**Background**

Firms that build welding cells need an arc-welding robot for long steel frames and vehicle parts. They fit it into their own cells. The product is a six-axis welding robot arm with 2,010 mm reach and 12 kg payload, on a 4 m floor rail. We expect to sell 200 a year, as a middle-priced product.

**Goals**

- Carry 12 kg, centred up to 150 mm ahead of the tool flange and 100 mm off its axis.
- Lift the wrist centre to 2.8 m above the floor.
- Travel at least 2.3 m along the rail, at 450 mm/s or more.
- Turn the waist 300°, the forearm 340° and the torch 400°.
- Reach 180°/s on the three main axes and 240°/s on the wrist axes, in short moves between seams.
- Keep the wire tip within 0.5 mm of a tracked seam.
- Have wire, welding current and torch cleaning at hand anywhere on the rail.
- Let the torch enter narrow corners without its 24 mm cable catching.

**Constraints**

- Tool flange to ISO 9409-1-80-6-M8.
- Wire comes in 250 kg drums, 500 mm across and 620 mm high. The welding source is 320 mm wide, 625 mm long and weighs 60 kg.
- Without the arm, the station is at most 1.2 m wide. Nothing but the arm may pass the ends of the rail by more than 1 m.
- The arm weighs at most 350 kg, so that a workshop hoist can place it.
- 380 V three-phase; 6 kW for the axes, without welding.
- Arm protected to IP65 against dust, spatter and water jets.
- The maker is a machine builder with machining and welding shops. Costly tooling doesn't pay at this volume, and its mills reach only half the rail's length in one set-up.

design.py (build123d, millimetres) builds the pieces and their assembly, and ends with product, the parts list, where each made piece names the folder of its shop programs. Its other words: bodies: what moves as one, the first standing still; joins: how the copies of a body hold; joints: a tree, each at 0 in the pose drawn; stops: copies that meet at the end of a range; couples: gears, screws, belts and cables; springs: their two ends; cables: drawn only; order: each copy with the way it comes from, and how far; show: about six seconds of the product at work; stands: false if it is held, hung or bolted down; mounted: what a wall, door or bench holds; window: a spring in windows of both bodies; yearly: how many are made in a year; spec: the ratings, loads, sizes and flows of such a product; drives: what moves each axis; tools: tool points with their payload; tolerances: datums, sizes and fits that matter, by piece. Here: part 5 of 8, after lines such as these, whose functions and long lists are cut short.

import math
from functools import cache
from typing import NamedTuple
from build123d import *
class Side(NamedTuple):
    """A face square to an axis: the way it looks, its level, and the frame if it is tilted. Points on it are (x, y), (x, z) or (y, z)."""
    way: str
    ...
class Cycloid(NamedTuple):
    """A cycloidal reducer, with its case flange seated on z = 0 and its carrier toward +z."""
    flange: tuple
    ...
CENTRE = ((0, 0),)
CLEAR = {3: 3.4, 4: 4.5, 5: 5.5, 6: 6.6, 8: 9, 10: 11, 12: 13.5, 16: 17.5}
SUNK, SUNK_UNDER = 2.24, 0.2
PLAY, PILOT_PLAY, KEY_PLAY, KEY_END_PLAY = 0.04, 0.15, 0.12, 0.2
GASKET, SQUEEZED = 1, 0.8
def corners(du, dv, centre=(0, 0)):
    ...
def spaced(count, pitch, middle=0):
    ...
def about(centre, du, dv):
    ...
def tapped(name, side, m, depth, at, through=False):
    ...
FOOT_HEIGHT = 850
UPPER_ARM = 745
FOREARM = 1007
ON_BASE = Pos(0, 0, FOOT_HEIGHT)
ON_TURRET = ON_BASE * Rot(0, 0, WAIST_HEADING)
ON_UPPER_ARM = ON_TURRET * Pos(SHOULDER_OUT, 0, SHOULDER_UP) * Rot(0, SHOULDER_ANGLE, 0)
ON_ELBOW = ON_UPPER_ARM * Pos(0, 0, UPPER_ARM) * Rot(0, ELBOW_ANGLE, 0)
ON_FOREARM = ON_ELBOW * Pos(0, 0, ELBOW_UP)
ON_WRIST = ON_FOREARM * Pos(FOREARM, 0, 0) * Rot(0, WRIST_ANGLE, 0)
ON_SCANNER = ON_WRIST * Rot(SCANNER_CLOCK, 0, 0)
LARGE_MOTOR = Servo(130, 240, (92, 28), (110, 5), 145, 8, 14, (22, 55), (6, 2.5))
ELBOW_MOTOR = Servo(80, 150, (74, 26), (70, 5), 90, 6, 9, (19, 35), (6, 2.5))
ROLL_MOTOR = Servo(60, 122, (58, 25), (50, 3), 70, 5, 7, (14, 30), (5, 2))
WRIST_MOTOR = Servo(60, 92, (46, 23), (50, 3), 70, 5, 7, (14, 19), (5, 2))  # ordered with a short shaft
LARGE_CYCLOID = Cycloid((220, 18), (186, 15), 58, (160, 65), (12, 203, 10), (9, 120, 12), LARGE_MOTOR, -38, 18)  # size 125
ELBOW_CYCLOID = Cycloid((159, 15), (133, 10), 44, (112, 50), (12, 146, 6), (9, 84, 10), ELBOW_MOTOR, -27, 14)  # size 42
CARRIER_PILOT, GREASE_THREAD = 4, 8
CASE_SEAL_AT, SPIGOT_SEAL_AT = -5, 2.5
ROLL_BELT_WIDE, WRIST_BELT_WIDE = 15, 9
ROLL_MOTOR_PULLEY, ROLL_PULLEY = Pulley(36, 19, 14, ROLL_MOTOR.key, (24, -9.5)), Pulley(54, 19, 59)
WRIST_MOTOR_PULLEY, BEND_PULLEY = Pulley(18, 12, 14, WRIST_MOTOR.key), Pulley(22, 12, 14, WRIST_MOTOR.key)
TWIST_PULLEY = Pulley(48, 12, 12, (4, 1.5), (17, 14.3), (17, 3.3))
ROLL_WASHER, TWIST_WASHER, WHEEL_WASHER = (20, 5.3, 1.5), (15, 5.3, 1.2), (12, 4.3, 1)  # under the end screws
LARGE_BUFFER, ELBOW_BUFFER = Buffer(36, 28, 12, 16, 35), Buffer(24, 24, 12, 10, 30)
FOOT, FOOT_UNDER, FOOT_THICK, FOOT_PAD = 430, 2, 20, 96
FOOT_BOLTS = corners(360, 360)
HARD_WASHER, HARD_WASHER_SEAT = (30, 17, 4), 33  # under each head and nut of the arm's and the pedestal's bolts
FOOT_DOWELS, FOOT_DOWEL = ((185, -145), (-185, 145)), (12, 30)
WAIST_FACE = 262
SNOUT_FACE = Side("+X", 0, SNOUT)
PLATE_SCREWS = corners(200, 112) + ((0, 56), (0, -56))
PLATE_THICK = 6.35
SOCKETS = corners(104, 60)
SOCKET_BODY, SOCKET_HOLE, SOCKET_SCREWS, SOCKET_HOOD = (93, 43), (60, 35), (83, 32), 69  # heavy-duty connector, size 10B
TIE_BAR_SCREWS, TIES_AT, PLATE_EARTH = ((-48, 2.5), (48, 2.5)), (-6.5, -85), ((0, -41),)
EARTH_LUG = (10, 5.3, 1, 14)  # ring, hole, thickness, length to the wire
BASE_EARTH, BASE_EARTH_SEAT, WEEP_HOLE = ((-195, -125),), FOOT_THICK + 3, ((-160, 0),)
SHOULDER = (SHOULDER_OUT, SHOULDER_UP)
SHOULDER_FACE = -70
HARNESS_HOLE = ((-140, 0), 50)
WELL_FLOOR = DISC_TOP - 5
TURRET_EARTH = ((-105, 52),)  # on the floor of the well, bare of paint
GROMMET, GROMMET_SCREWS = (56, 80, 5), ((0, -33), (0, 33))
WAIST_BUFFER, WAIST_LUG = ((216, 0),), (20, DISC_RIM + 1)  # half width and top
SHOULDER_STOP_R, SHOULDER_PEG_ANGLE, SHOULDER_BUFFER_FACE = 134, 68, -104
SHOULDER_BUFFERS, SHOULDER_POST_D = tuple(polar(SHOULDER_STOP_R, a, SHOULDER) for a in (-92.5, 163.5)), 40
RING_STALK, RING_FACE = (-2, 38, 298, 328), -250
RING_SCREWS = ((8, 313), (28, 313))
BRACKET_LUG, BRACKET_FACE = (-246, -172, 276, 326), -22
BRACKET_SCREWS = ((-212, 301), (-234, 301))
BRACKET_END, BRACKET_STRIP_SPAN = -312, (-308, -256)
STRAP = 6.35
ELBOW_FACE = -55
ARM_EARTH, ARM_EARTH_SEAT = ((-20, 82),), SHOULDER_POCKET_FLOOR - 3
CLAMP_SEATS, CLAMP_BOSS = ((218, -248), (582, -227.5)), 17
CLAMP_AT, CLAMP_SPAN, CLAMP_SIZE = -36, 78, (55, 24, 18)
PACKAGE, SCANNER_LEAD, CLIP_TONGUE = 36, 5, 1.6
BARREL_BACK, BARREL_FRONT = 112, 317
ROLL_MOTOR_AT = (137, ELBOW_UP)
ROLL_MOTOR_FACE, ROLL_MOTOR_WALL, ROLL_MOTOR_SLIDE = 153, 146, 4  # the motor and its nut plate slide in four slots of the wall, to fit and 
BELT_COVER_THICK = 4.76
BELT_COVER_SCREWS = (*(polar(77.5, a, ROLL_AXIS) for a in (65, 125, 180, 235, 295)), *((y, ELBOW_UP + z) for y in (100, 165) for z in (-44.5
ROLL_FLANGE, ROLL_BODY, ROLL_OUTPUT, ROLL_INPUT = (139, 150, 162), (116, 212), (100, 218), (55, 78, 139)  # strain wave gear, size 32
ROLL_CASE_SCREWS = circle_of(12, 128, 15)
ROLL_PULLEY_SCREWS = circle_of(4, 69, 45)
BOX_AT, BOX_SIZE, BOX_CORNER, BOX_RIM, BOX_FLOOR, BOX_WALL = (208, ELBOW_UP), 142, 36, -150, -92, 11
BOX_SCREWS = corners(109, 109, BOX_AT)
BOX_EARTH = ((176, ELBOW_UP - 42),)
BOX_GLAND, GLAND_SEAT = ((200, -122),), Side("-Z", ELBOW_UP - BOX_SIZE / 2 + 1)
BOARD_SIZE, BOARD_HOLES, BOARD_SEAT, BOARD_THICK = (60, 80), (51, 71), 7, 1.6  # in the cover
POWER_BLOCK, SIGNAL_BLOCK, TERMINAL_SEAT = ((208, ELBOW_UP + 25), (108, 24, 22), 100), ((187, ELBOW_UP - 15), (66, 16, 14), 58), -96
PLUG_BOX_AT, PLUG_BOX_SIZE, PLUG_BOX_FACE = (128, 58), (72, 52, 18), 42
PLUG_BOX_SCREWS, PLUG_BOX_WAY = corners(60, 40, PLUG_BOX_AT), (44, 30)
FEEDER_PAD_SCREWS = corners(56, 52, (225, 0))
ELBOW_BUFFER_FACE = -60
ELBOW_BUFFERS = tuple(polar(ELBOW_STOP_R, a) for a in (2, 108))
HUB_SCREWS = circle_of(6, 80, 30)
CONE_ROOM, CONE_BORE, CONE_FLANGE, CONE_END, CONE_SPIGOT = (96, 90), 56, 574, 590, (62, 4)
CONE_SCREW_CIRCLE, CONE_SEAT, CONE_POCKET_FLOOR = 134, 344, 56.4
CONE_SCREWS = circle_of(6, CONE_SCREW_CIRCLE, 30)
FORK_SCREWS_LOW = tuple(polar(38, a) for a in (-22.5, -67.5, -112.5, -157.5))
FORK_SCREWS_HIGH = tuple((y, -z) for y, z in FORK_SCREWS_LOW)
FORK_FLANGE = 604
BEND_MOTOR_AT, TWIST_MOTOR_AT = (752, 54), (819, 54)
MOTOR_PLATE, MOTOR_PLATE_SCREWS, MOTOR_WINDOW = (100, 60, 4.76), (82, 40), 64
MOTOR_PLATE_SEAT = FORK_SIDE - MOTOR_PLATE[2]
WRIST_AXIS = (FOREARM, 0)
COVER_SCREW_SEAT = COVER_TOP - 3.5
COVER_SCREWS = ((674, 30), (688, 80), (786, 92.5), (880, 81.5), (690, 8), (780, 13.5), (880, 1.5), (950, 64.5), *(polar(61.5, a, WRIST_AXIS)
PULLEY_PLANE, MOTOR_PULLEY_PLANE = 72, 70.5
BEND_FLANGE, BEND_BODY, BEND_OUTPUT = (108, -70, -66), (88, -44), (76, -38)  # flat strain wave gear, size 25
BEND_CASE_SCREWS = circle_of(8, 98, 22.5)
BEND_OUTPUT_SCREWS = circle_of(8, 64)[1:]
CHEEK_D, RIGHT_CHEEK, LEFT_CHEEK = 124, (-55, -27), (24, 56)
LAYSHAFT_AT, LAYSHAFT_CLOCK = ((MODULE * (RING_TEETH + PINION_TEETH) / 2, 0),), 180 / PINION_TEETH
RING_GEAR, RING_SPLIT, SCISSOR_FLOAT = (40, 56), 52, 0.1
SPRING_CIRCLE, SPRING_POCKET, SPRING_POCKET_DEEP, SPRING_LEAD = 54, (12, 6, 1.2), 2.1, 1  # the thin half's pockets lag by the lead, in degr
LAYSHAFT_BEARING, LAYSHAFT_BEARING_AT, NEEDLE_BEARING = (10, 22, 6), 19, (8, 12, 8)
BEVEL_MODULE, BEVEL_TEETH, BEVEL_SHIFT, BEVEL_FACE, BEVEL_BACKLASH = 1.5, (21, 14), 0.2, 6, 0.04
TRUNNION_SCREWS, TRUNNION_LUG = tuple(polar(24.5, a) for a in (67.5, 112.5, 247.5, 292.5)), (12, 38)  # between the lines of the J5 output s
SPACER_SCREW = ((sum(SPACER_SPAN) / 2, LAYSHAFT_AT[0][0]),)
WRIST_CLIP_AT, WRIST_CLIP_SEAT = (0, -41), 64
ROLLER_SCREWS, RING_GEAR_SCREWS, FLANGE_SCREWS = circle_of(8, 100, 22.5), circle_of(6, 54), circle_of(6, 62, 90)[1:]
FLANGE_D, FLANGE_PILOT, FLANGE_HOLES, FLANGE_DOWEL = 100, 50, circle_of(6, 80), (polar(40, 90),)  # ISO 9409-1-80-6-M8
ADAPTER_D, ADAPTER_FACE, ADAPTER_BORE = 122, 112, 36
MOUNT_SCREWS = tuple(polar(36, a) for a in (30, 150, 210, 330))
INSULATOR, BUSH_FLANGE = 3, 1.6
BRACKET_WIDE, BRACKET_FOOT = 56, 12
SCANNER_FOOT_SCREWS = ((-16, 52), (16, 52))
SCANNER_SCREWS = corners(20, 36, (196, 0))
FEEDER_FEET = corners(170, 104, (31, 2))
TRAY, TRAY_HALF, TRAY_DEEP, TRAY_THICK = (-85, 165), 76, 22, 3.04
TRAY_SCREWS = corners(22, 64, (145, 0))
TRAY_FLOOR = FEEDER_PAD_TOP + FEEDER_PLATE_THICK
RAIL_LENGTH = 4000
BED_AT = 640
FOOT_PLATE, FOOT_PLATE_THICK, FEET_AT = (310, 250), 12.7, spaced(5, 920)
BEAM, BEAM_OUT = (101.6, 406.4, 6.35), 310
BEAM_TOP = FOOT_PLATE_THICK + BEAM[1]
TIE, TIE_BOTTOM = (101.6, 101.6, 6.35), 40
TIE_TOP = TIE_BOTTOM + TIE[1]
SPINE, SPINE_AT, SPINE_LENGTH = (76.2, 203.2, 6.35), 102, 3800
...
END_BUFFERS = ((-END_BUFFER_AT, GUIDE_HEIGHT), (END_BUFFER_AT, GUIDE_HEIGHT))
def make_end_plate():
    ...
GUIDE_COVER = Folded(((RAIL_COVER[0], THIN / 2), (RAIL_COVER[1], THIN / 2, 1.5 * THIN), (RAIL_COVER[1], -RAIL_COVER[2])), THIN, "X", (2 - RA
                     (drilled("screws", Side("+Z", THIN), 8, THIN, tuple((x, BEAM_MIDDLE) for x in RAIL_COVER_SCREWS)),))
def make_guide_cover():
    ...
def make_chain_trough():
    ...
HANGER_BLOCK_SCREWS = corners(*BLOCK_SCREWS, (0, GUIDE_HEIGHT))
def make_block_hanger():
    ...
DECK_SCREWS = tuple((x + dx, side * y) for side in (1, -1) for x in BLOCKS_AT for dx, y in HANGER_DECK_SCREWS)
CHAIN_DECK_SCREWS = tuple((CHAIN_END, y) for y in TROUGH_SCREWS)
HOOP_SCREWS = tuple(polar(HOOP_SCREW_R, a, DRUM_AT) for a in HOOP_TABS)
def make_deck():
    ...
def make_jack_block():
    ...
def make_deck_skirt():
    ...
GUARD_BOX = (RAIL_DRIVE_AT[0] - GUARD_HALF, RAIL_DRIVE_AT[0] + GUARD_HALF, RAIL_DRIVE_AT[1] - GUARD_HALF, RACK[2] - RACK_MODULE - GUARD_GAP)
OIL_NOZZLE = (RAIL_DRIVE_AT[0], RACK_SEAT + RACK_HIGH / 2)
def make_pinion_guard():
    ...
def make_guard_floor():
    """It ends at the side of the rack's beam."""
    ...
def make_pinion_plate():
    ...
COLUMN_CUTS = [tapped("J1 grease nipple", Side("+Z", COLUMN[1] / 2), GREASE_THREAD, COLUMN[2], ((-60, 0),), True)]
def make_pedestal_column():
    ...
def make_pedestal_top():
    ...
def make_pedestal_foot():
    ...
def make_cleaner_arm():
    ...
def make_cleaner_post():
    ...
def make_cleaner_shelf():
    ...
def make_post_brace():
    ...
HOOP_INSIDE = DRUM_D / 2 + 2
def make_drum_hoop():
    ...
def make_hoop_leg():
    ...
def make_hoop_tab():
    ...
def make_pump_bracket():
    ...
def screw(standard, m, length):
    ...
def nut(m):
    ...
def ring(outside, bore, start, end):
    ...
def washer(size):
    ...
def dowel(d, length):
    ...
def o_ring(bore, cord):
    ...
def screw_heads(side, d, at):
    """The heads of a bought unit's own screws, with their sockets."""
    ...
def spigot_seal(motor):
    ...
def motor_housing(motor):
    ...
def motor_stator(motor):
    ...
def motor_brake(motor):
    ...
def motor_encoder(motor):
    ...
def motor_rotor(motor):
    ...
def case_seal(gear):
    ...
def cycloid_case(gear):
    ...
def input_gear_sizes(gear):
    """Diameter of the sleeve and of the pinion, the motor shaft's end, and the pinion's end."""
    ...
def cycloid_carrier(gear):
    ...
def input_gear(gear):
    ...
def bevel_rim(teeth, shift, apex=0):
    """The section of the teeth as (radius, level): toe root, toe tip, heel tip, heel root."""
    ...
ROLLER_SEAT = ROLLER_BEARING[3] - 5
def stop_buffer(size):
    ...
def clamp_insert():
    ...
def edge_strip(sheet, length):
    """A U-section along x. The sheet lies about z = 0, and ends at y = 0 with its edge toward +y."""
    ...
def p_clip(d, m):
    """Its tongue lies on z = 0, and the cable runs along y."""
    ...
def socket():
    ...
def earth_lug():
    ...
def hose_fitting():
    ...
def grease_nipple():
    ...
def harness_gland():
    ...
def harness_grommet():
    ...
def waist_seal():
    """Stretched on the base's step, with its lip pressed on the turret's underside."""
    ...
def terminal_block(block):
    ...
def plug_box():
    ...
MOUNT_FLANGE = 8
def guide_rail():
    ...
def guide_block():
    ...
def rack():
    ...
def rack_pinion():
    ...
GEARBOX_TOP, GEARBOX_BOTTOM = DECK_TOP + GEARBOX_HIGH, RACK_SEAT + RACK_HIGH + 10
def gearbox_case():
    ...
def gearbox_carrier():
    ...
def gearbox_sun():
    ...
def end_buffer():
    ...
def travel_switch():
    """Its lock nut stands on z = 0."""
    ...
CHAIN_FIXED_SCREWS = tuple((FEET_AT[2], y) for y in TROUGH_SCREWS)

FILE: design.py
def drag_chain():
    wide, high = CHAIN
    near, far, path = CHAIN_AT - wide / 2, CHAIN_AT + wide / 2, rounded_path(CHAIN_PATH, close=False)
    pivots = [path.position_at(s, PositionMode.LENGTH) for s in range(CHAIN_PITCH // 2, int(path.length) - 10, CHAIN_PITCH)]
    with BuildPart() as chain:
        prism(band(CHAIN_PATH, high), "Y", near, far)
        prism(band(CHAIN_PATH, high - 12), "Y", near + 10, far - 10, CUT)
        for y, out in ((near, -1.5), (far, 1.5)):
            rod(20, "Y", y, y + out, tuple((p.X, p.Y) for p in pivots))
        joint = rect(about((0, 0), wide + 6, high + 6)) - rect(about((0, 0), wide - 2, high - 4))
        for s in range(CHAIN_PITCH, int(path.length) - 10, CHAIN_PITCH):  # seams between the links
            p, way = path.position_at(s, PositionMode.LENGTH), path.tangent_at(s, PositionMode.LENGTH)
            prism(joint, "Z", -1.5, 1.5, CUT, on=Plane((p.X, CHAIN_AT, p.Y), (0, 1, 0), (way.X, 0, way.Y)).location)
        prism(rect((CHAIN_PATH[0][0], CHAIN_END + 14, near, far)), "Z", DECK_TOP, DECK_TOP + CHAIN_TAB)
        rod(CLEAR[6], "Z", DECK_TOP, DECK_TOP + CHAIN_TAB, CHAIN_DECK_SCREWS, CUT)
    return chain.part


def chain_anchor():
    half = CHAIN[0] / 2 + 1.6
    with BuildPart() as anchor:
        prism(rect(about((CHAIN_AT, CHAIN_FLOOR + 30), 2 * half + 5, 60), 2.5), "X", FEET_AT[2] - 50, FEET_AT[2] + 30)
        prism(rect((CHAIN_AT - half, CHAIN_AT + half, CHAIN_FLOOR + CHAIN_TAB, CHAIN_FLOOR + 70)), "X", FEET_AT[2] - 50, FEET_AT[2] + 30, CUT)
        rod(CLEAR[6], "Z", CHAIN_FLOOR, CHAIN_FLOOR + CHAIN_TAB, CHAIN_FIXED_SCREWS, CUT)
    return anchor.part


def torch_cleaner():
    """Reamer, wire cutter and spray, with the cup for the offcuts."""
    x, y = CLEANER_AT
    with BuildPart() as cleaner:
        prism(rect(about(CLEANER_AT, 122, 134), 4), "Z", CLEANER_SEAT, CLEANER_SEAT + 8)
        prism(rect((x - 62, x + 36, y - 48, y + 48), 3), "Z", CLEANER_SEAT + 8, CLEANER_SEAT + 338)
        prism(rect((x - 20, x + 44, y + 48, y + 84), 3), "Z", CLEANER_SEAT + 80, CLEANER_SEAT + 310)
        prism(rect((x - 126, x - 62, y - 34, y + 34), 3), "Z", CLEANER_SEAT + 110, CLEANER_SEAT + 290)
        rod(52, "Z", CLEANER_SEAT + 290, CLEANER_SEAT + 336, ((x - 100, y),))
        prism(rect((x - 226, x - 126, y - 44, y + 44), 8), "Z", CLEANER_SEAT + 116, CLEANER_SEAT + 280)
        rod(10, "Z", CLEANER_SEAT + 338, CLEANER_SEAT + 358, ((x - 40, y - 30),))
        prism(rect((x - 78, x - 68, y - 20, y + 20)), "Z", CLEANER_SEAT - 30, CLEANER_SEAT + 110)
        prism(rect((x - 226, x - 68, y - 52, y + 52), 16), "Z", CLEANER_SEAT - 16, CLEANER_SEAT - 98, draft=9)
        prism(rect((x - 222, x - 80, y - 48, y + 48), 16), "Z", CLEANER_SEAT - 16, CLEANER_SEAT - 94, CUT, draft=9)
        screw_heads(Side("-Y", y - 48), 10, ((x - 20, CLEANER_SEAT + 318), (x - 4, CLEANER_SEAT + 50)))
        rod(CLEAR[8], "Z", CLEANER_SEAT, CLEANER_SEAT + 8, CLEANER_SCREWS, CUT)
    return cleaner.part


def wire_drum():
    r = DRUM_D / 2
    with BuildPart() as drum:
        turned(((0, 0), (r, 0), (r, DRUM_HIGH), (r - 6, DRUM_HIGH), (r - 6, 420), (170, 420), (170, 8), (0, 8)))
    return drum.part


def drum_cone():
    r, (high, top) = DRUM_D / 2 - 6, DRUM_CONE
    with BuildPart() as cone:
        turned(((r - 0.5, -30), (r - 0.5, 0), (r + 6, 0), (r + 6, 4), (r, 4), (top / 2, high), (6, high), (6, high - 3), (top / 2 - 1, high - 3), (r - 3, 2), (r - 3, -30)))
    return cone.part


SOURCE_THREADS = [tapped("feet", Side("-Z", DECK_TOP), 10, 20, SOURCE_FEET)]
SOURCE_PANEL = 14


def source_side(front):
    return outline(((front, SOURCE_BOTTOM), (SOURCE[1], SOURCE_BOTTOM), (SOURCE[1], SOURCE_TOP, 24), (front + 42, SOURCE_TOP, 30), (front, SOURCE_TOP - 190, 300)))


def source_case():
    front, back, near, far = SOURCE
    with BuildPart() as case:
        prism(source_side(front), "Y", near, far)
        fillet([edge for edge in case.edges() if edge.center().Z > SOURCE_TOP - 1 and edge.length > far - near + 1][:2], 10)
        prism(rect((front + 50, back - 10, near + 3, far - 3)), "Z", SOURCE_BOTTOM + 10, SOURCE_TOP - 20, CUT)
        louvres = [rect(about((x, z), 68, 8), 3) for x in (front + 72, front + 158) for z in (*spaced(15, 20, 968), *spaced(8, 20, 660))]
        heads = ((front + 50, 1170), *((front + 20, z) for z in (1000, 820, 650)), (front + 310, 800), (front + 310, SOURCE_BOTTOM + 25), *((back - 20, z) for z in (1170, 1000, 820, 650)))
        for side, out in ((Side("-Y", near), -1), (Side("+Y", far), 1)):
            prism(Compound(louvres), "Y", side.level, side.level + 5 * out)
            prism(Compound([rect((front - 1, back + 1, z - 1, z + 1)) for z in SOURCE_SEAMS]), "Y", side.level, side.level - out, CUT)
            screw_heads(side, 12, heads)
        rod(44, "Z", DECK_TOP, SOURCE_BOTTOM + 1, SOURCE_FEET)
        machine(SOURCE_THREADS)
    return case.part


def oil_grommet():
    with BuildPart() as grommet:
        turned(stepped(-TRAY_THICK, ((8.3, 0), (12, 2)), ((4, 2),), 0.3))
    return grommet.part


SOURCE_MAINS, SOURCE_GLAND = (SOURCE[3] - 60, 640), 26


def source_gland():
    return ring(32, 16, 0, SOURCE_GLAND)


def source_panel():
    front, _, near, far = SOURCE
    with BuildPart() as panel:
        prism(source_side(front - SOURCE_PANEL), "Y", near + 4, far - 4)
        prism(source_side(front), "Y", near, far, CUT)
        prism(Compound([rect(about(((near + far) / 2, z), 250, 10)) for z in spaced(12, 24, 900)]), "X", front - SOURCE_PANEL, front - 6, CUT)
        rod(40, "X", front - SOURCE_PANEL, front - SOURCE_PANEL - 24, ((far - 70, 600), (near + 70, 600)))
    return panel.part


@cache
def source_handle():
    with BuildPart() as handle:
        prism(band(((-125, 0), (-125, 40, 30), (0, 62, 300), (125, 40, 30), (125, 0)), 18), "X", -18, 18)
    return handle.part


PUMP_THREADS = [tapped("bracket", Side("+X", PUMP_GUARD_AT), 6, 12, PUMP_SCREWS)]


def oil_pump():
    back, front, near, far = PUMP
    with BuildPart() as pump:
        prism(rect(PUMP, 6), "Z", PUMP_TOP - 140, PUMP_TOP)
        prism(rect((back + 6, front - 6, near + 4, far - 4), 14), "Z", PUMP_TOP - 300, PUMP_TOP - 140)
        prism(rect((back - 56, back + 6, near + 6, far - 20), 6), "Z", PUMP_TOP - 175, PUMP_TOP - 122)
        rod(34, "Z", PUMP_TOP - 122, PUMP_TOP - 100, ((back - 28, near + 36),))
        machine(PUMP_THREADS)
    return pump.part


# ---------------------------------------------------------------- where the units sit

ALONG_X, ALONG_Y = Side("+X", 0).at(), Side("+Y", 0).at()
BOTH_SIDES = (Location(), Rot(0, 0, 180))
ON_BED = Pos(BED_AT, 0, 0)
BED_SIDES = [ON_BED * side for side in BOTH_SIDES]
OVER = Rot(180, 0, 0)
ON_ROLL = ON_FOREARM * ALONG_X
ON_BEND, ON_TRUNNION = ON_FOREARM * Pos(FOREARM, 0, 0) * ALONG_Y, ON_WRIST * ALONG_Y
ON_TOOL = ON_WRIST * ALONG_X
ON_LAYSHAFT = ON_WRIST * Side("+X", 0).at(*LAYSHAFT_AT[0])
ON_PINION_SHAFT = ON_LAYSHAFT * Rot(0, 0, LAYSHAFT_CLOCK)
ON_WRIST_CLIP = ON_WRIST * Side("+Z", WRIST_CLIP_SEAT).at(*WRIST_CLIP_AT) * Rot(0, 0, 90)
SPRINGS_AT = [ON_TOOL * Rot(0, 0, a) * Side("+Y", -SPRING_POCKET[0] / 2).at(SPRING_CIRCLE / 2, RING_SPLIT + SCISSOR_FLOAT / 2) for a in SPRING_ANGLES]
ON_DRIVE = Pos(*RAIL_DRIVE_AT)
ON_JACK = Pos(*JACK_AT, DECK_TOP + JACK_BLOCK[1] / 2)
ON_PINION_PLATE = ON_DRIVE * Side("-Z", RACK_SEAT + 1).at()

ON_WHEEL_WASHER = ON_LAYSHAFT * Side("-Z", bevel_rim(BEVEL_TEETH[0], -BEVEL_SHIFT)[0][1]).at()
# Where the washers of the through bolts lie: under the heads, and under the nuts
PEDESTAL_HEADS_AT, PEDESTAL_NUTS_AT = ([side.at(*p) for p in PEDESTAL_BOLTS] for side in (Side("+Z", COLUMN_SPAN[0]), Side("-Z", DECK_UNDER)))
FOOT_HEADS_AT, FOOT_NUTS_AT = ([side.at(*p) for p in FOOT_BOLTS] for side in (Side("+Z", FOOT_HEIGHT + FOOT_THICK - 2), Side("-Z", COLUMN_SPAN[1])))
BED_FEET_AT = [side * Pos(x, BEAM_OUT, 0) for side in BED_SIDES for x in FEET_AT]
LEVELLERS_AT = [foot * Pos(*p, FOOT_PLATE_THICK) for foot in BED_FEET_AT for p in LEVELLERS]
ON_PLATE = ON_BASE * SNOUT_FACE.at(up=SQUEEZED)
ON_TIE_BAR_EDGE = ON_PLATE * Pos(0, *TIE_BAR.path[-1]) * Rot(-90, 0, 0)
BRACKET_EDGES_AT = [ON_TURRET * Side(way, BRACKET_FACE - STRAP / 2).at(sum(BRACKET_STRIP_SPAN) / 2, z) for way, z in zip(("+Y", "-Y"), BRACKET_LUG[2:])]
ON_BOX = ON_ELBOW * Side("-Y", BOX_RIM).at()
ON_TERMINALS = ON_ELBOW * Side("-Y", TERMINAL_SEAT).at()
ON_BOARD = ON_BOX * Side("-Z", SQUEEZED + BOARD_SEAT).at(*BOX_AT)
RIGHT, LEFT = ON_FOREARM * Side("-Y", 0).at(), ON_FOREARM * ALONG_Y


class Geared(NamedTuple):
    """An axis with a cycloidal reducer: body and place of its case, body and place of its carrier, and the length of the carrier's screws."""
    size: str
    gear: Cycloid
    case_body: str
    case: Location
    carrier_body: str
    carrier: Location
    carrier_screw: int


GEARED = {
    "J1": Geared("Large", LARGE_CYCLOID, "turret", ON_TURRET * Side("-Z", WAIST_FACE).at(), "carriage", ON_BASE * Side("-Z", WAIST_FACE).at(), 45),
    "J2": Geared("Large", LARGE_CYCLOID, "turret", ON_TURRET * Side("-Y", SHOULDER_FACE).at(*SHOULDER), "upper arm", ON_UPPER_ARM * Side("-Y", SHOULDER_FACE).at(), 45),
    "J3": Geared("Elbow", ELBOW_CYCLOID, "elbow", ON_ELBOW * Side("-Y", ELBOW_FACE).at(), "upper arm", ON_UPPER_ARM * Side("-Y", ELBOW_FACE).at(0, UPPER_ARM), 35)}
PLUG_CLOCK = {"J1": 0, "J2": 90, "J3": 180, "J4": -90, "J5": 90, "J6": -90}
MOTOR_PLATES_AT = {axis: ON_FOREARM * Side(way, sign * MOTOR_PLATE_SEAT).at(*place) for axis, (way, sign, place) in zip(("J5", "J6"), WRIST_MOTORS)}
MOTOR_SIZES = {"Large": LARGE_MOTOR, "Elbow": ELBOW_MOTOR, "Roll": ROLL_MOTOR, "Wrist": WRIST_MOTOR}
MOTORS = {
    **{axis: (g.size, g.case_body, g.case * Pos(0, 0, g.gear.motor_at) * Rot(0, 0, PLUG_CLOCK[axis])) for axis, g in GEARED.items()},
    "J4": ("Roll", "elbow", ON_ELBOW * Side("-X", ROLL_MOTOR_FACE).at(*ROLL_MOTOR_AT) * Rot(0, 0, PLUG_CLOCK["J4"])),
    **{axis: ("Wrist", "forearm", place * Rot(0, 0, PLUG_CLOCK[axis])) for axis, place in MOTOR_PLATES_AT.items()},
    "rail": ("Large", "carriage", Side("-Z", GEARBOX_TOP).at(*RAIL_DRIVE_AT))}
MOTOR_AT = {axis: place for axis, (_, _, place) in MOTORS.items()}

ROLL_PULLEY_AT, ROLL_MOTOR_PULLEY_AT = ROLL_INPUT[2] - ROLL_PULLEY.width, ROLL_MOTOR.spigot[1] + 1 - ROLL_MOTOR_PULLEY.hub[1]
ROLL_BELT_AT = (ROLL_PULLEY_AT + ROLL_MOTOR_FACE - ROLL_MOTOR_PULLEY_AT - ROLL_BELT_WIDE) / 2
WRIST_BELT_AT = (MOTOR_PULLEY_PLANE + PULLEY_PLANE + BEND_PULLEY.width - WRIST_BELT_WIDE) / 2
PULLEY_AT = {
    "J4 rotor": MOTOR_AT["J4"] * Pos(0, 0, ROLL_MOTOR_PULLEY_AT),
    "J5 rotor": MOTOR_AT["J5"] * Pos(0, 0, MOTOR_PULLEY_PLANE - MOTOR_PLATE_SEAT),
    "J6 rotor": MOTOR_AT["J6"] * Pos(0, 0, MOTOR_PULLEY_PLANE - MOTOR_PLATE_SEAT),
    "J4 wave": ON_ROLL * Pos(0, 0, ROLL_PULLEY_AT),
    "J5 wave": ON_BEND * Pos(0, 0, -PULLEY_PLANE - BEND_PULLEY.width),
    "J6 input": ON_TRUNNION * Pos(0, 0, PULLEY_PLANE + TWIST_PULLEY.width) * OVER}
ON_ROLL_WASHER, ON_TWIST_WASHER = PULLEY_AT["J4 rotor"] * Pos(0, 0, ROLL_MOTOR_PULLEY.width), PULLEY_AT["J6 input"] * Side("-Z", TWIST_PULLEY.recess[1]).at()
BELTS = {"J4": (ROLL_PULLEY, ROLL_MOTOR_PULLEY, ROLL_MOTOR_AT[0], ROLL_BELT_WIDE),
         "J5": (BEND_PULLEY, WRIST_MOTOR_PULLEY, math.dist(BEND_MOTOR_AT, WRIST_AXIS), WRIST_BELT_WIDE),
         "J6": (TWIST_PULLEY, WRIST_MOTOR_PULLEY, math.dist(TWIST_MOTOR_AT, WRIST_AXIS), WRIST_BELT_WIDE)}
BUFFERS_AT = {"J1": [ON_TURRET * Side("-Z", WAIST_FACE).at(*p) for p in WAIST_BUFFER],
              "J2": [ON_TURRET * Side("-Y", SHOULDER_BUFFER_FACE).at(*p) for p in SHOULDER_BUFFERS],
              "J3": [ON_ELBOW * Side("-Y", ELBOW_BUFFER_FACE).at(*p) for p in ELBOW_BUFFERS]}
CLAMPS_AT = [ON_UPPER_ARM * Side("-Y", level).at(CLAMP_AT, z) for z, level in CLAMP_SEATS]
PACKAGE_CLIPS_AT = [Pos(*DECK_CLIP[0], DECK_TOP) * Rot(0, 0, -90), *(clamp * Pos(-CLAMP_SPAN / 2, 0, CABLE_CLAMP.thick) * Rot(0, 0, 180) for clamp in CLAMPS_AT)]
SOCKETS_AT = [ON_PLATE * Pos(u, v, PLATE_THICK) * Rot(0, 0, 180 * (v < 0)) for u, v in SOCKETS]
EARTH_LUGS_AT = [ON_PLATE * Pos(*PLATE_EARTH[0]) * Rot(0, 0, 90), Side("-Z", DECK_TOP).at(*DECK_EARTH[0]), ON_BED * Side("+X", RAIL_LENGTH / 2).at(*BED_EARTH[0]) * Rot(0, 0, 90),
                 ON_BASE * Side("-Z", BASE_EARTH_SEAT).at(*BASE_EARTH[0]) * Rot(0, 0, 180), ON_TURRET * Side("-Z", WELL_FLOOR).at(*TURRET_EARTH[0]) * Rot(0, 0, 90),
                 ON_UPPER_ARM * Side("+Y", ARM_EARTH_SEAT).at(*ARM_EARTH[0]), ON_ELBOW * Side("+Y", TERMINAL_SEAT).at(*BOX_EARTH[0])]
EARTHED = {"Plate": "carriage", "Deck": "carriage", "Bed": "bed", "Base": "carriage", "Turret": "turret", "Arm": "upper arm", "Elbow": "elbow"}
HANGERS_AT = [Pos(x, 0, 0) * side for side in BOTH_SIDES for x in BLOCKS_AT]
GUIDE_COVERS_AT = [side * Pos(x, 0, BEAM_TOP) for side in BED_SIDES for x in BED_HALVES]
ON_GUIDE = Pos(0, GUIDE_SEAT, GUIDE_HEIGHT)
PEDESTAL_GUSSETS_AT = [side * Side(way, y + sign * GUSSET_THICK / 2).at(COLUMN[0] / 2, z) for way, sign, z in (("-Y", 1, COLUMN_SPAN[0]), ("+Y", -1, COLUMN_SPAN[1]))
                       for side in BOTH_SIDES for y in GUSSETS_AT]
UPRIGHT = Rot(0, 0, 90) * Rot(0, 90, 0)
ON_COLUMN = Pos(0, 0, sum(COLUMN_SPAN) / 2) * UPRIGHT
ON_NIPPLE, ON_FITTING = ON_COLUMN * COLUMN_CUTS[0].side.at(*COLUMN_CUTS[0].at[0]), GEARED["J1"].carrier * Pos(0, 0, LARGE_CYCLOID.carrier[1])


def motors_of(size):
    return [axis for axis, (kind, _, _) in MOTORS.items() if kind == size]


def motor_parts(size, part):
    return [MOTOR_AT[axis] * part(MOTOR_SIZES[size]) for axis in motors_of(size)]


def in_seat(cut):
    """The place of a key on the floor of its seat."""
    return cut.side.at(*cut.at[0], -cut.depth) * Rot(0, 0, cut.angles[0])


def belt_at(way, level, motor):
    """The place of a wrist belt: about the J5 axis, and toward its motor."""
    (x, z), sign = motor, 1 if way == "-Y" else -1
    return ON_FOREARM * Side(way, level).at(*WRIST_AXIS) * Rot(0, 0, sign * math.degrees(math.atan2(z, x - FOREARM)))


# ---------------------------------------------------------------- screws

class Screws(NamedTuple):
    standard: str
    m: int
    length: float
    body: str
    places: list


def at(frame, way, level, points):
    return [frame * Side(way, level).at(*point) for point in points]


def each(frames, way, level, points):
    return [place for frame in frames for place in at(frame, way, level, points)]


def pulley_screw(body, pulley):
    return Screws(SET, 3, 4, body, at(PULLEY_AT[body], "-X", 0.01 - pulley.bore / 2 - 4, ((0, set_screw_level(pulley)),)))


def geared_screws(axis):
    _, gear, case_body, case, carrier_body, carrier, length = GEARED[axis]
    motor, large = gear.motor, gear == LARGE_CYCLOID
    stop = LARGE_BUFFER if large else ELBOW_BUFFER
    return {f"{axis} case screw": Screws(CAP_HEAD, gear.case_screws[2], 35 if large else 30, case_body, at(case, "+Z", gear.flange[1], case_screws(gear))),
            f"{axis} carrier screw": Screws(CAP_HEAD, gear.carrier_screws[2], length, carrier_body, at(carrier, "+Z", gear.carrier[1] + (25 if large else 20), carrier_screws(gear))),
            f"{axis} motor screw, thread lock": Screws(CAP_HEAD, motor.screw, 30 if large else 20, case_body, at(MOTOR_AT[axis], "-Z", -motor.flange, motor_screws(motor))),
            f"{axis} input gear screw, thread lock": Screws(CAP_HEAD, 6, 40, f"{axis} rotor", at(case, "+Z", input_gear_sizes(gear)[3], CENTRE)),
            f"{axis} grease plug, thread lock": Screws(SET, motor.screw, 12, case_body, at(case, "-Z", gear.motor_at, grease_port(gear))),
            f"{axis} buffer screw, thread lock": Screws(CAP_HEAD, stop.screw, stop.length, case_body, each(BUFFERS_AT[axis], "+Z", stop.core, CENTRE))}


# Cap screws are class 12.9. Thread lock also seals the holes that go through to grease or to a closed room.
CAP_HEAD, HEXAGON, BUTTON, COUNTERSUNK, SET = "ISO4762", "ISO4017", "ISO7380", "ISO10642", "ISO4026"
FLOOR = Location()
SCREWS = {
    "Guide screw": Screws(CAP_HEAD, 8, 30, "bed", each([side * ON_GUIDE for side in BED_SIDES], "+Y", GUIDE[1] - 12, [(x, 0) for x in GUIDE_SCREWS])),
    "Rack screw": Screws(CAP_HEAD, 8, 30, "bed", at(ON_BED, "+Z", RACK_SEAT + RACK_SCREW_SEAT, RACK_SCREWS)),
    "Levelling screw": Screws(HEXAGON, 16, 50, "bed", each(BED_FEET_AT, "+Z", 50, LEVELLERS)),
    "Guide cover screw, thread lock": Screws(BUTTON, 6, 10, "bed", each(GUIDE_COVERS_AT, "+Z", THIN, GUIDE_COVER.holes[0].at)),
    "Trough screw, thread lock": Screws(BUTTON, 6, 10, "bed", at(ON_BED, "+Z", CHAIN_FLOOR, [(x, y) for x in (*FEET_AT[:2], FEET_AT[3]) for y in TROUGH_SCREWS])),
    "Chain anchor screw, thread lock": Screws(BUTTON, 6, 12, "bed", at(ON_BED, "+Z", CHAIN_FLOOR + CHAIN_TAB, CHAIN_FIXED_SCREWS)),
    "Chain tow screw, thread lock": Screws(CAP_HEAD, 6, 12, "carriage", at(FLOOR, "+Z", DECK_TOP + CHAIN_TAB, CHAIN_DECK_SCREWS)),
    "Block screw": Screws(CAP_HEAD, 8, 25, "carriage", each(HANGERS_AT, "+Y", BLOCK_FACE + 16, HANGER_BLOCK_SCREWS)),
    "Deck screw": Screws(CAP_HEAD, 12, 40, "carriage", at(FLOOR, "+Z", DECK_TOP, DECK_SCREWS)),
    "Source screw": Screws(CAP_HEAD, 10, 35, "carriage", at(FLOOR, "-Z", DECK_UNDER, SOURCE_FEET)),
    "Gearbox screw": Screws(CAP_HEAD, 10, 30, "carriage", at(ON_DRIVE, "+Z", DECK_TOP + 12 + GEARBOX_WASHER[2], GEARBOX_SCREWS)),
    "Jack screw, thread lock": Screws(SET, 8, 30, "carriage", at(ON_DRIVE, "-Y", -GEARBOX_FLANGE / 2 - 30, ((0, DECK_TOP + JACK_HIGH),))),
    "Rail motor screw": Screws(CAP_HEAD, 8, 30, "carriage", at(MOTOR_AT["rail"], "-Z", -LARGE_MOTOR.flange, motor_screws(LARGE_MOTOR))),
    "Pinion plate screw, thread lock": Screws(COUNTERSUNK, 8, 25, "rail pinion", at(ON_PINION_PLATE, "+Z", PINION_PLATE[1] - SUNK_UNDER, CENTRE)),
    "Jack block screw": Screws(CAP_HEAD, 6, 35, "carriage", at(ON_JACK, "+Z", JACK_BLOCK[1] / 2, JACK_BLOCK_SCREWS)),
    "Hoop screw, thread lock": Screws(CAP_HEAD, 8, 20, "carriage", at(FLOOR, "+Z", DECK_TOP + HOOP[1], HOOP_SCREWS)),
    "Pedestal bolt": Screws(CAP_HEAD, 16, 65, "carriage", each(PEDESTAL_HEADS_AT, "+Z", HARD_WASHER[2], CENTRE)),
    "Cleaner arm screw": Screws(CAP_HEAD, 10, 30, "carriage", at(FLOOR, "+Z", DECK_TOP + GUSSET_THICK, CLEANER_ARM_SCREWS)),
    "Cleaner screw": Screws(CAP_HEAD, 8, 20, "carriage", at(FLOOR, "+Z", CLEANER_SEAT + 8, CLEANER_SCREWS)),
    "Pump bracket screw, thread lock": Screws(CAP_HEAD, 6, 16, "carriage", at(FLOOR, "+Z", DECK_TOP + TRAY_THICK, PUMP_GUARD_SCREWS)),
    "Pump screw, thread lock": Screws(CAP_HEAD, 6, 12, "carriage", at(FLOOR, "+X", PUMP_GUARD_AT + TRAY_THICK, PUMP_SCREWS)),
    "Foot bolt": Screws(CAP_HEAD, 16, 65, "carriage", each(FOOT_HEADS_AT, "+Z", HARD_WASHER[2], CENTRE)),
    "Connector plate screw, thread lock": Screws(CAP_HEAD, 5, 16, "carriage", at(ON_PLATE, "+Z", PLATE_THICK, PLATE_SCREWS)),
    "Tie bar screw, thread lock": Screws(CAP_HEAD, 4, 6, "carriage", at(ON_PLATE, "-Z", -TIE_BAR.thick, TIE_BAR_SCREWS)),
    **{f"{name} earth screw, thread lock": Screws(CAP_HEAD, 5, 10 if body == "elbow" else 6, body, at(place, "-Z", -EARTH_LUG[2], CENTRE))
       for (name, body), place in zip(EARTHED.items(), EARTH_LUGS_AT)},
    "Socket screw, thread lock": Screws(CAP_HEAD, 4, 10, "carriage", each(SOCKETS_AT, "+Z", 4, corners(*SOCKET_SCREWS))),
    **geared_screws("J1"), **geared_screws("J2"), **geared_screws("J3"),
    **{f"{axis} drain plug, thread lock": Screws(SET, GREASE_THREAD, 8, "upper arm", at(GEARED[axis].carrier, "+Z", GEARED[axis].gear.carrier[1] + 2, CENTRE)) for axis in ("J2", "J3")},
    "Grommet screw, thread lock": Screws(CAP_HEAD, 5, 16, "turret", at(ON_TURRET, "+Z", WELL_FLOOR + GROMMET[2], shifted(GROMMET_SCREWS, HARNESS_HOLE[0]))),
    "Cable guide screw": Screws(CAP_HEAD, 6, 16, "turret", at(ON_TURRET, "-Y", RING_FACE - STRAP, RING_SCREWS) + at(ON_TURRET, "-Y", BRACKET_FACE - STRAP, BRACKET_SCREWS)),
    "Cable clamp screw, thread lock": Screws(CAP_HEAD, 6, 10, "upper arm", each(CLAMPS_AT, "+Z", CABLE_CLAMP.thick, CABLE_CLAMP.holes[0].at[1:])),
    "Arm clip screw, thread lock": Screws(CAP_HEAD, 6, 12, "upper arm", each(PACKAGE_CLIPS_AT[1:], "+Z", CLIP_TONGUE, CENTRE)),
    "Deck clip screw, thread lock": Screws(CAP_HEAD, 6, 12, "carriage", at(PACKAGE_CLIPS_AT[0], "+Z", CLIP_TONGUE, CENTRE)),
    "Board screw": Screws(CAP_HEAD, 3, 6, "elbow", at(ON_BOARD, "+Z", BOARD_THICK, corners(*BOARD_HOLES))),
    "Terminal screw": Screws(CAP_HEAD, 3, 10, "elbow", at(ON_TERMINALS, "+Z", 4, TERMINAL_SCREWS)),
    "Junction cover screw": Screws(CAP_HEAD, 4, 20, "elbow", at(ON_BOX, "+Z", SQUEEZED + 10, BOX_SCREWS)),
    "Plug box screw": Screws(CAP_HEAD, 4, 20, "elbow", at(ON_ELBOW, "+Y", PLUG_BOX_FACE + PLUG_BOX_SIZE[2] - 5, PLUG_BOX_SCREWS)),
    "Belt cover screw": Screws(CAP_HEAD, 4, 12, "elbow", at(ON_ELBOW, "-X", BARREL_BACK - SQUEEZED - BELT_COVER_THICK, BELT_COVER_SCREWS)),
    "J4 gear screw": Screws(CAP_HEAD, 5, 25, "elbow", at(ON_ROLL, "-Z", ROLL_FLANGE[1], ROLL_CASE_SCREWS)),
    "J4 motor screw, thread lock": Screws(CAP_HEAD, 5, 20, "elbow", at(MOTOR_AT["J4"], "-Z", -ROLL_MOTOR.flange, motor_screws(ROLL_MOTOR))),
    "J4 pulley screw, thread lock": Screws(CAP_HEAD, 3, 20, "J4 wave", at(PULLEY_AT["J4 wave"], "-Z", ROLL_PULLEY_SEAT, ROLL_PULLEY_SCREWS)),
    "J4 end screw, thread lock": Screws(CAP_HEAD, 5, 16, "J4 rotor", at(ON_ROLL_WASHER, "+Z", ROLL_WASHER[2], CENTRE)),
    "Feeder plate screw": Screws(COUNTERSUNK, 8, 25, "elbow", at(ON_ELBOW, "+Z", TRAY_FLOOR - SUNK_UNDER, FEEDER_PAD_SCREWS)),
    "Tray screw, thread lock": Screws(CAP_HEAD, 6, 12, "elbow", at(ON_ELBOW, "+Z", TRAY_FLOOR + TRAY_THICK, TRAY_SCREWS)),
    "Feeder screw, thread lock": Screws(CAP_HEAD, 6, 30, "elbow", at(ON_ELBOW, "-Z", TRAY_FLOOR - BUSH_FLANGE, FEEDER_FEET)),
    "Hub screw": Screws(CAP_HEAD, 6, 60, "forearm", at(ON_ROLL, "+Z", HUB_SCREW_SEAT, HUB_SCREWS)),
    "Cone screw": Screws(CAP_HEAD, 8, 25, "forearm", at(ON_ROLL, "+Z", CONE_SEAT, CONE_SCREWS)),
    "Fork screw": Screws(CAP_HEAD, 6, 30, "forearm", at(ON_ROLL, "+Z", FORK_FLANGE, FORK_SCREWS_LOW) + at(ON_ROLL, "-Z", CONE_FLANGE, FORK_SCREWS_HIGH)),
    **{f"{axis} motor screw, thread lock": Screws(CAP_HEAD, 5, 12, "forearm", at(MOTOR_AT[axis], "-Z", -WRIST_MOTOR.flange, motor_screws(WRIST_MOTOR))) for axis in ("J5", "J6")},
    "Motor plate screw": Screws(BUTTON, 4, 12, "forearm", each(MOTOR_PLATES_AT.values(), "+Z", MOTOR_PLATE[2], corners(*MOTOR_PLATE_SCREWS))),
    "J5 set screw, thread lock": pulley_screw("J5 rotor", WRIST_MOTOR_PULLEY),
    "J6 set screw, thread lock": pulley_screw("J6 rotor", WRIST_MOTOR_PULLEY),
    "Bend pulley set screw, thread lock": pulley_screw("J5 wave", BEND_PULLEY),
    "J5 gear screw": Screws(COUNTERSUNK, 4, 12, "forearm", at(ON_BEND, "-Z", BEND_FLANGE[1] + SUNK_UNDER, BEND_CASE_SCREWS)),
    "Side cover screw": Screws(CAP_HEAD, 3, 25, "forearm", at(ON_FOREARM, "-Y", -COVER_SCREW_SEAT, COVER_SCREWS) + at(ON_FOREARM, "+Y", COVER_SCREW_SEAT, COVER_SCREWS)),
    "J5 output screw": Screws(CAP_HEAD, 5, 14, "wrist", at(ON_WRIST, "+Y", RIGHT_CHEEK[1] - 5, BEND_OUTPUT_SCREWS)),
    "Trunnion screw": Screws(CAP_HEAD, 4, 16, "wrist", at(ON_WRIST, "+Y", TRUNNION_SEAT, TRUNNION_SCREWS)),
    "Spacer set screw, thread lock": Screws(SET, 4, 6, "wrist", at(ON_WRIST, "+Z", LAYSHAFT_BEARING[1] / 2 - PLAY + 6, SPACER_SCREW)),
    "J6 grease plug, thread lock": Screws(SET, 5, 5, "wrist", [ON_WRIST * cut.side.at(*cut.at[0]) for cut in WRIST_PORT_CUTS]),
    "Wrist clip screw, thread lock": Screws(CAP_HEAD, 4, 10, "wrist", at(ON_WRIST_CLIP, "+Z", CLIP_TONGUE, CENTRE)),
    "Roller bearing screw": Screws(CAP_HEAD, 4, 30, "wrist", at(ON_TOOL, "+Z", ROLLER_SEAT, ROLLER_SCREWS)),
    "Twist pulley screw, thread lock": Screws(BUTTON, 5, 12, "J6 input", at(ON_TWIST_WASHER, "+Z", TWIST_WASHER[2], CENTRE)),
    "Bevel wheel screw, thread lock": Screws(BUTTON, 4, 10, "J6 layshaft", at(ON_WHEEL_WASHER, "+Z", WHEEL_WASHER[2], CENTRE)),
    "Ring gear screw, thread lock": Screws(COUNTERSUNK, 4, 35, "flange", at(ON_TOOL, "-Z", RING_GEAR[0] + SUNK_UNDER, RING_GEAR_SCREWS)),
    "Flange screw": Screws(CAP_HEAD, 5, 14, "flange", at(ON_TOOL, "+Z", FLANGE_SEAT, FLANGE_SCREWS)),
    "Adapter screw": Screws(COUNTERSUNK, 8, 25, "flange", at(ON_TOOL, "+Z", ADAPTER_FACE - SUNK_UNDER, FLANGE_HOLES)),
    "Torch screw": Screws(CAP_HEAD, 5, 16, "flange", at(ON_TOOL, "+Z", ADAPTER_FACE + MOUNT_FLANGE, MOUNT_SCREWS)),

    "Scanner bracket screw": Screws(CAP_HEAD, 5, 20, "flange", at(ON_SCANNER, "+X", ADAPTER_FACE + BRACKET_FOOT, SCANNER_FOOT_SCREWS)),
    "Scanner screw, thread lock": Screws(CAP_HEAD, 5, 25, "flange", at(ON_SCANNER, "-Z", SCANNER_SEAT - 10 - BUSH_FLANGE, SCANNER_SCREWS))}


def screws(name):
    standard, m, length, _, places = SCREWS[name]
    return [place * screw(standard, m, length) for place in places]


# ---------------------------------------------------------------- assembly

if __name__ == "__main__":
    bed_foot, gusset, bed_beam, bed_tie, guide_strip, end_plate = make_bed_foot(), make_gusset(), make_bed_beam(), make_bed_tie(), make_guide_strip(), make_end_plate()
    guide_cover, hanger, skirt, hoop, hoop_leg = make_guide_cover(), make_block_hanger(), make_deck_skirt(), make_drum_hoop(), make_hoop_leg()
    cable_clamp, feeder_foot, motor_plate, motor_pulley = make_cable_clamp(), make_feeder_foot(), make_motor_plate(), make_wrist_motor_pulley()
    side_gasket, wrist_cap, trough, beam_cap = make_side_gasket(), make_wrist_cap(), make_chain_trough(), make_beam_cap()
    scissor_spring, gear_sleeve, rack_strip, hoop_tab = make_scissor_spring(), make_gear_sleeve(), make_rack_strip(), make_hoop_tab()
    large = [GEARED["J1"], GEARED["J2"]]
    assembly = Compound(children=[
        *[place * bed_foot for place in BED_FEET_AT],  # Bed foot
        *[place * nut(16) for place in LEVELLERS_AT],  # Levelling nut
        *[side * Pos(0, BEAM_MIDDLE, BEAM_TOP - BEAM[1] / 2) * bed_beam for side in BED_SIDES],  # Bed beam
        *[side * Side("+X", x - GUSSET_THICK / 2).at(BEAM_OUT, FOOT_PLATE_THICK) * gusset for side in BED_SIDES for x in FEET_AT],  # Bed gusset
        *[ON_BED * Pos(x, 0, TIE_TOP - TIE[1] / 2) * Rot(0, 0, 90) * bed_tie for x in FEET_AT],  # Bed tie
        ON_BED * Pos(0, SPINE_AT, SPINE_TOP - SPINE[1] / 2) * make_rack_beam(),  # Rack beam-1
        *[ON_BED * Pos(x, SPINE_AT, SPINE_TOP + RACK_STRIP[1] / 2) * rack_strip for x in RACK_STRIPS_AT],  # Rack strip
        *[ON_BED * Side(way, x).at(SPINE_AT, SPINE_TOP - SPINE[1] / 2) * beam_cap for way, x in zip(("-X", "+X"), spaced(2, SPINE_LENGTH))],  # Beam cap
        *[side * Pos(x, BEAM_OUT + STRIP[0] / 2, GUIDE_HEIGHT) * guide_strip for side in BED_SIDES for x in BED_HALVES],  # Guide strip
        *[side * Side("+X", RAIL_LENGTH / 2).at() * end_plate for side in BED_SIDES],  # End plate
        *[place * end_buffer() for place in each(BED_SIDES, "-X", RAIL_LENGTH / 2, END_BUFFERS)],  # End buffer
        *[side * ON_GUIDE * guide_rail() for side in BED_SIDES],  # Guide rail
        *[place * guide_cover for place in GUIDE_COVERS_AT],  # Guide cover
        ON_BED * Pos(0, 0, RACK_SEAT) * rack(),  # Rack-1
        *[ON_BED * Pos(*p, RACK_SEAT - RACK_STRIP_CUTS[1].depth) * dowel(*RACK_DOWEL) for p in RACK_DOWELS],  # Rack dowel
        *[ON_BED * Pos(TROUGH_JOINT, CHAIN_AT, TIE_TOP) * side * trough for side in BOTH_SIDES],  # Chain trough
        ON_BED * chain_anchor(),  # Chain anchor-1
        FLOOR * drag_chain(),  # Drag chain-1
        *[place * ON_GUIDE * guide_block() for place in HANGERS_AT],  # Guide block
        *[place * hanger for place in HANGERS_AT],  # Block hanger
        Pos(0, 0, DECK_UNDER) * make_deck(),  # Deck-1
        *[Side("-Y", y).at(0, DECK_UNDER) * skirt for y in SKIRT_AT],  # Deck skirt
        FLOOR * make_pinion_guard(),  # Pinion guard-1
        Pos(0, 0, GUARD_BOTTOM - TRAY_THICK) * make_guard_floor(),  # Guard floor-1
        Side("-Y", GUARD_BOX[2] - TRAY_THICK / 2).at(*OIL_NOZZLE) * oil_grommet(),  # Oil grommet-1
        *[Pos(*DRUM_AT, z) * hoop for z in (DECK_TOP, HOOP_BOTTOM)],  # Drum hoop
        *[Pos(*DRUM_AT, DECK_TOP + HOOP[0]) * Rot(0, 0, a) * Side("+X", HOOP_INSIDE).at() * hoop_leg for a in HOOP_LEGS],  # Hoop leg
        *[Pos(*DRUM_AT, DECK_TOP) * Rot(0, 0, a) * hoop_tab for a in HOOP_TABS],  # Hoop tab
        Pos(*DRUM_AT, DECK_TOP) * wire_drum(),  # Wire drum-1
        Pos(*DRUM_AT, DECK_TOP + DRUM_HIGH) * drum_cone(),  # Drum cone-1
        FLOOR * source_case(),  # Welding source-1
        FLOOR * source_panel(),  # Source panel-1
        Side("+X", SOURCE[1]).at(*SOURCE_MAINS) * source_gland(),  # Source gland-1
        *[Pos(x, (SOURCE[2] + SOURCE[3]) / 2, SOURCE_TOP) * source_handle() for x in SOURCE_HANDLES],  # Source handle
        FLOOR * make_pump_bracket(),  # Pump bracket-1
        FLOOR * oil_pump(),  # Oil pump-1
        ON_DRIVE * gearbox_case(),  # Rail gearbox case-1
        ON_DRIVE * gearbox_carrier(),  # Rail gearbox carrier-1
        ON_DRIVE * gearbox_sun(),  # Rail gearbox sun-1
        ON_DRIVE * rack_pinion(),  # Rack pinion-1
        ON_PINION_PLATE * make_pinion_plate(),  # Pinion plate-1
        *[ON_DRIVE * Pos(*p, DECK_TOP + 12) * washer(GEARBOX_WASHER) for p in GEARBOX_SCREWS],  # Gearbox washer
        ON_JACK * make_jack_block(),  # Jack block-1
        *[Pos(*p, DECK_TOP) * travel_switch() for p in SWITCHES_AT],  # Travel switch
        Pos(0, 0, DECK_TOP) * make_cleaner_arm(),  # Cleaner arm-1
        Pos(*CLEANER_AT, (DECK_TOP + CLEANER_SEAT) / 2) * UPRIGHT * make_cleaner_post(),  # Cleaner post-1
        Side("-Y", CLEANER_AT[1] + SKIRT_THICK / 2).at(CLEANER_AT[0] + POST[0] / 2, DECK_TOP + GUSSET_THICK) * make_post_brace(),  # Post brace-1
        Pos(0, 0, CLEANER_SEAT - GUSSET_THICK) * make_cleaner_shelf(),  # Cleaner shelf-1
        FLOOR * torch_cleaner(),  # Torch cleaner-1
        Pos(0, 0, PEDESTAL_SEAT - FACED) * make_pedestal_foot(),  # Pedestal foot-1
        *[Pos(*p, PEDESTAL_SEAT - FOOT_DOWEL[1] / 2) * dowel(*FOOT_DOWEL) for p in PEDESTAL_DOWELS],  # Pedestal dowel
        *[place * washer(HARD_WASHER) for place in PEDESTAL_HEADS_AT + PEDESTAL_NUTS_AT],  # Pedestal washer
        *[place * Pos(0, 0, HARD_WASHER[2]) * nut(16) for place in PEDESTAL_NUTS_AT],  # Pedestal nut
        ON_COLUMN * make_pedestal_column(),  # Pedestal column-1
        ON_NIPPLE * grease_nipple(),  # Grease nipple-1
        ON_FITTING * hose_fitting(),  # Hose fitting-1
        *[place * gusset for place in PEDESTAL_GUSSETS_AT],  # Pedestal gusset
        Pos(0, 0, COLUMN_SPAN[1]) * make_pedestal_top(),  # Pedestal top-1
        *[place * washer(HARD_WASHER) for place in FOOT_HEADS_AT + FOOT_NUTS_AT],  # Foot washer
        *[place * Pos(0, 0, HARD_WASHER[2]) * nut(16) for place in FOOT_NUTS_AT],  # Foot nut
        *[ON_BASE * Pos(*p, -FOOT_DOWEL[1] / 2) * dowel(*FOOT_DOWEL) for p in FOOT_DOWELS],  # Foot dowel
        ON_BASE * make_base(),  # Base-1
        ON_BASE * waist_seal(),  # Waist seal-1
        ON_BASE * SNOUT_FACE.at() * make_connector_gasket(),  # Connector gasket-1
        ON_PLATE * make_connector_plate(),  # Connector plate-1
        *[place * socket() for place in SOCKETS_AT],  # Socket
        ON_PLATE * make_tie_bar(),  # Tie bar-1
        ON_TIE_BAR_EDGE * edge_strip(TIE_BAR.thick, TIE_BAR.span[1] - TIE_BAR.span[0]),  # Narrow edge strip-1
        *[place * earth_lug() for place in EARTH_LUGS_AT],  # Earth lug
        ON_TURRET * make_turret(),  # Turret-1
        ON_TURRET * Pos(*HARNESS_HOLE[0], WELL_FLOOR) * harness_grommet(),  # Harness grommet-1
        ON_TURRET * Side("-Y", RING_FACE).at() * make_cable_ring(),  # Cable ring-1
        ON_TURRET * Side("-Y", BRACKET_FACE).at() * make_cable_bracket(),  # Cable bracket-1
        *[place * edge_strip(STRAP, BRACKET_STRIP_SPAN[1] - BRACKET_STRIP_SPAN[0]) for place in BRACKET_EDGES_AT],  # Wide edge strip
        *[place * stop_buffer(LARGE_BUFFER) for place in BUFFERS_AT["J1"] + BUFFERS_AT["J2"]],  # Large stop buffer
        *[place * stop_buffer(ELBOW_BUFFER) for place in BUFFERS_AT["J3"]],  # Stop buffer
        *[g.case * cycloid_case(LARGE_CYCLOID) for g in large],  # Large reducer case
        *[g.carrier * cycloid_carrier(LARGE_CYCLOID) for g in large],  # Large reducer carrier
        *[g.case * Rot(0, 0, PLUG_CLOCK[axis]) * input_gear(LARGE_CYCLOID) for axis, g in zip(GEARED, large)],  # Large input gear
        *[g.case * Pos(0, 0, CASE_SEAL_AT) * o_ring(*case_seal(LARGE_CYCLOID)) for g in large],  # Large case seal
        *[place * Pos(0, 0, SPIGOT_SEAL_AT) * o_ring(*spigot_seal(LARGE_MOTOR)) for place in map(MOTOR_AT.get, motors_of("Large"))],  # Large motor seal
        *motor_parts("Large", motor_housing),  # Large motor housing
        *motor_parts("Large", motor_stator),  # Large motor stator
        *motor_parts("Large", motor_rotor),  # Large motor rotor
        *motor_parts("Large", motor_brake),  # Large motor brake
        *motor_parts("Large", motor_encoder),  # Large motor encoder
        ON_UPPER_ARM * make_upper_arm(),  # Upper arm-1
        *[place * cable_clamp for place in CLAMPS_AT],  # Cable clamp
        *[place * clamp_insert() for place in CLAMPS_AT],  # Clamp insert
        *[place * p_clip(PACKAGE, 6) for place in PACKAGE_CLIPS_AT],  # Package clip
        ON_ELBOW * make_elbow_housing(),  # Elbow housing-1
        GEARED["J3"].case * cycloid_case(ELBOW_CYCLOID),  # Elbow reducer case-1
        GEARED["J3"].carrier * cycloid_carrier(ELBOW_CYCLOID),  # Elbow reducer carrier-1
        GEARED["J3"].case * Rot(0, 0, PLUG_CLOCK["J3"]) * input_gear(ELBOW_CYCLOID),  # Elbow input gear-1
        GEARED["J3"].case * Pos(0, 0, CASE_SEAL_AT) * o_ring(*case_seal(ELBOW_CYCLOID)),  # Elbow case seal-1
        MOTOR_AT["J3"] * Pos(0, 0, SPIGOT_SEAL_AT) * o_ring(*spigot_seal(ELBOW_MOTOR)),  # Elbow motor seal-1
        *motor_parts("Elbow", motor_housing),  # Elbow motor housing
        *motor_parts("Elbow", motor_stator),  # Elbow motor stator
        *motor_parts("Elbow", motor_rotor),  # Elbow motor rotor
        *motor_parts("Elbow", motor_brake),  # Elbow motor brake
        *motor_parts("Elbow", motor_encoder),  # Elbow motor encoder
        ON_BOARD * make_encoder_board(),  # Encoder board-1
        ON_TERMINALS * Pos(*POWER_BLOCK[0]) * terminal_block(POWER_BLOCK),  # Terminal block-1
        ON_TERMINALS * Pos(*SIGNAL_BLOCK[0]) * terminal_block(SIGNAL_BLOCK),  # Signal block-1
        ON_BOX * make_junction_gasket(),  # Junction gasket-1
        ON_BOX * Pos(0, 0, SQUEEZED) * make_junction_cover(),  # Junction cover-1
        ON_ELBOW * GLAND_SEAT.at(*BOX_GLAND[0]) * harness_gland(),  # Harness gland-1
        ON_ELBOW * Side("+Y", PLUG_BOX_FACE).at(*PLUG_BOX_AT) * plug_box(),  # Plug box-1
        *motor_parts("Roll", motor_housing),  # Roll motor housing
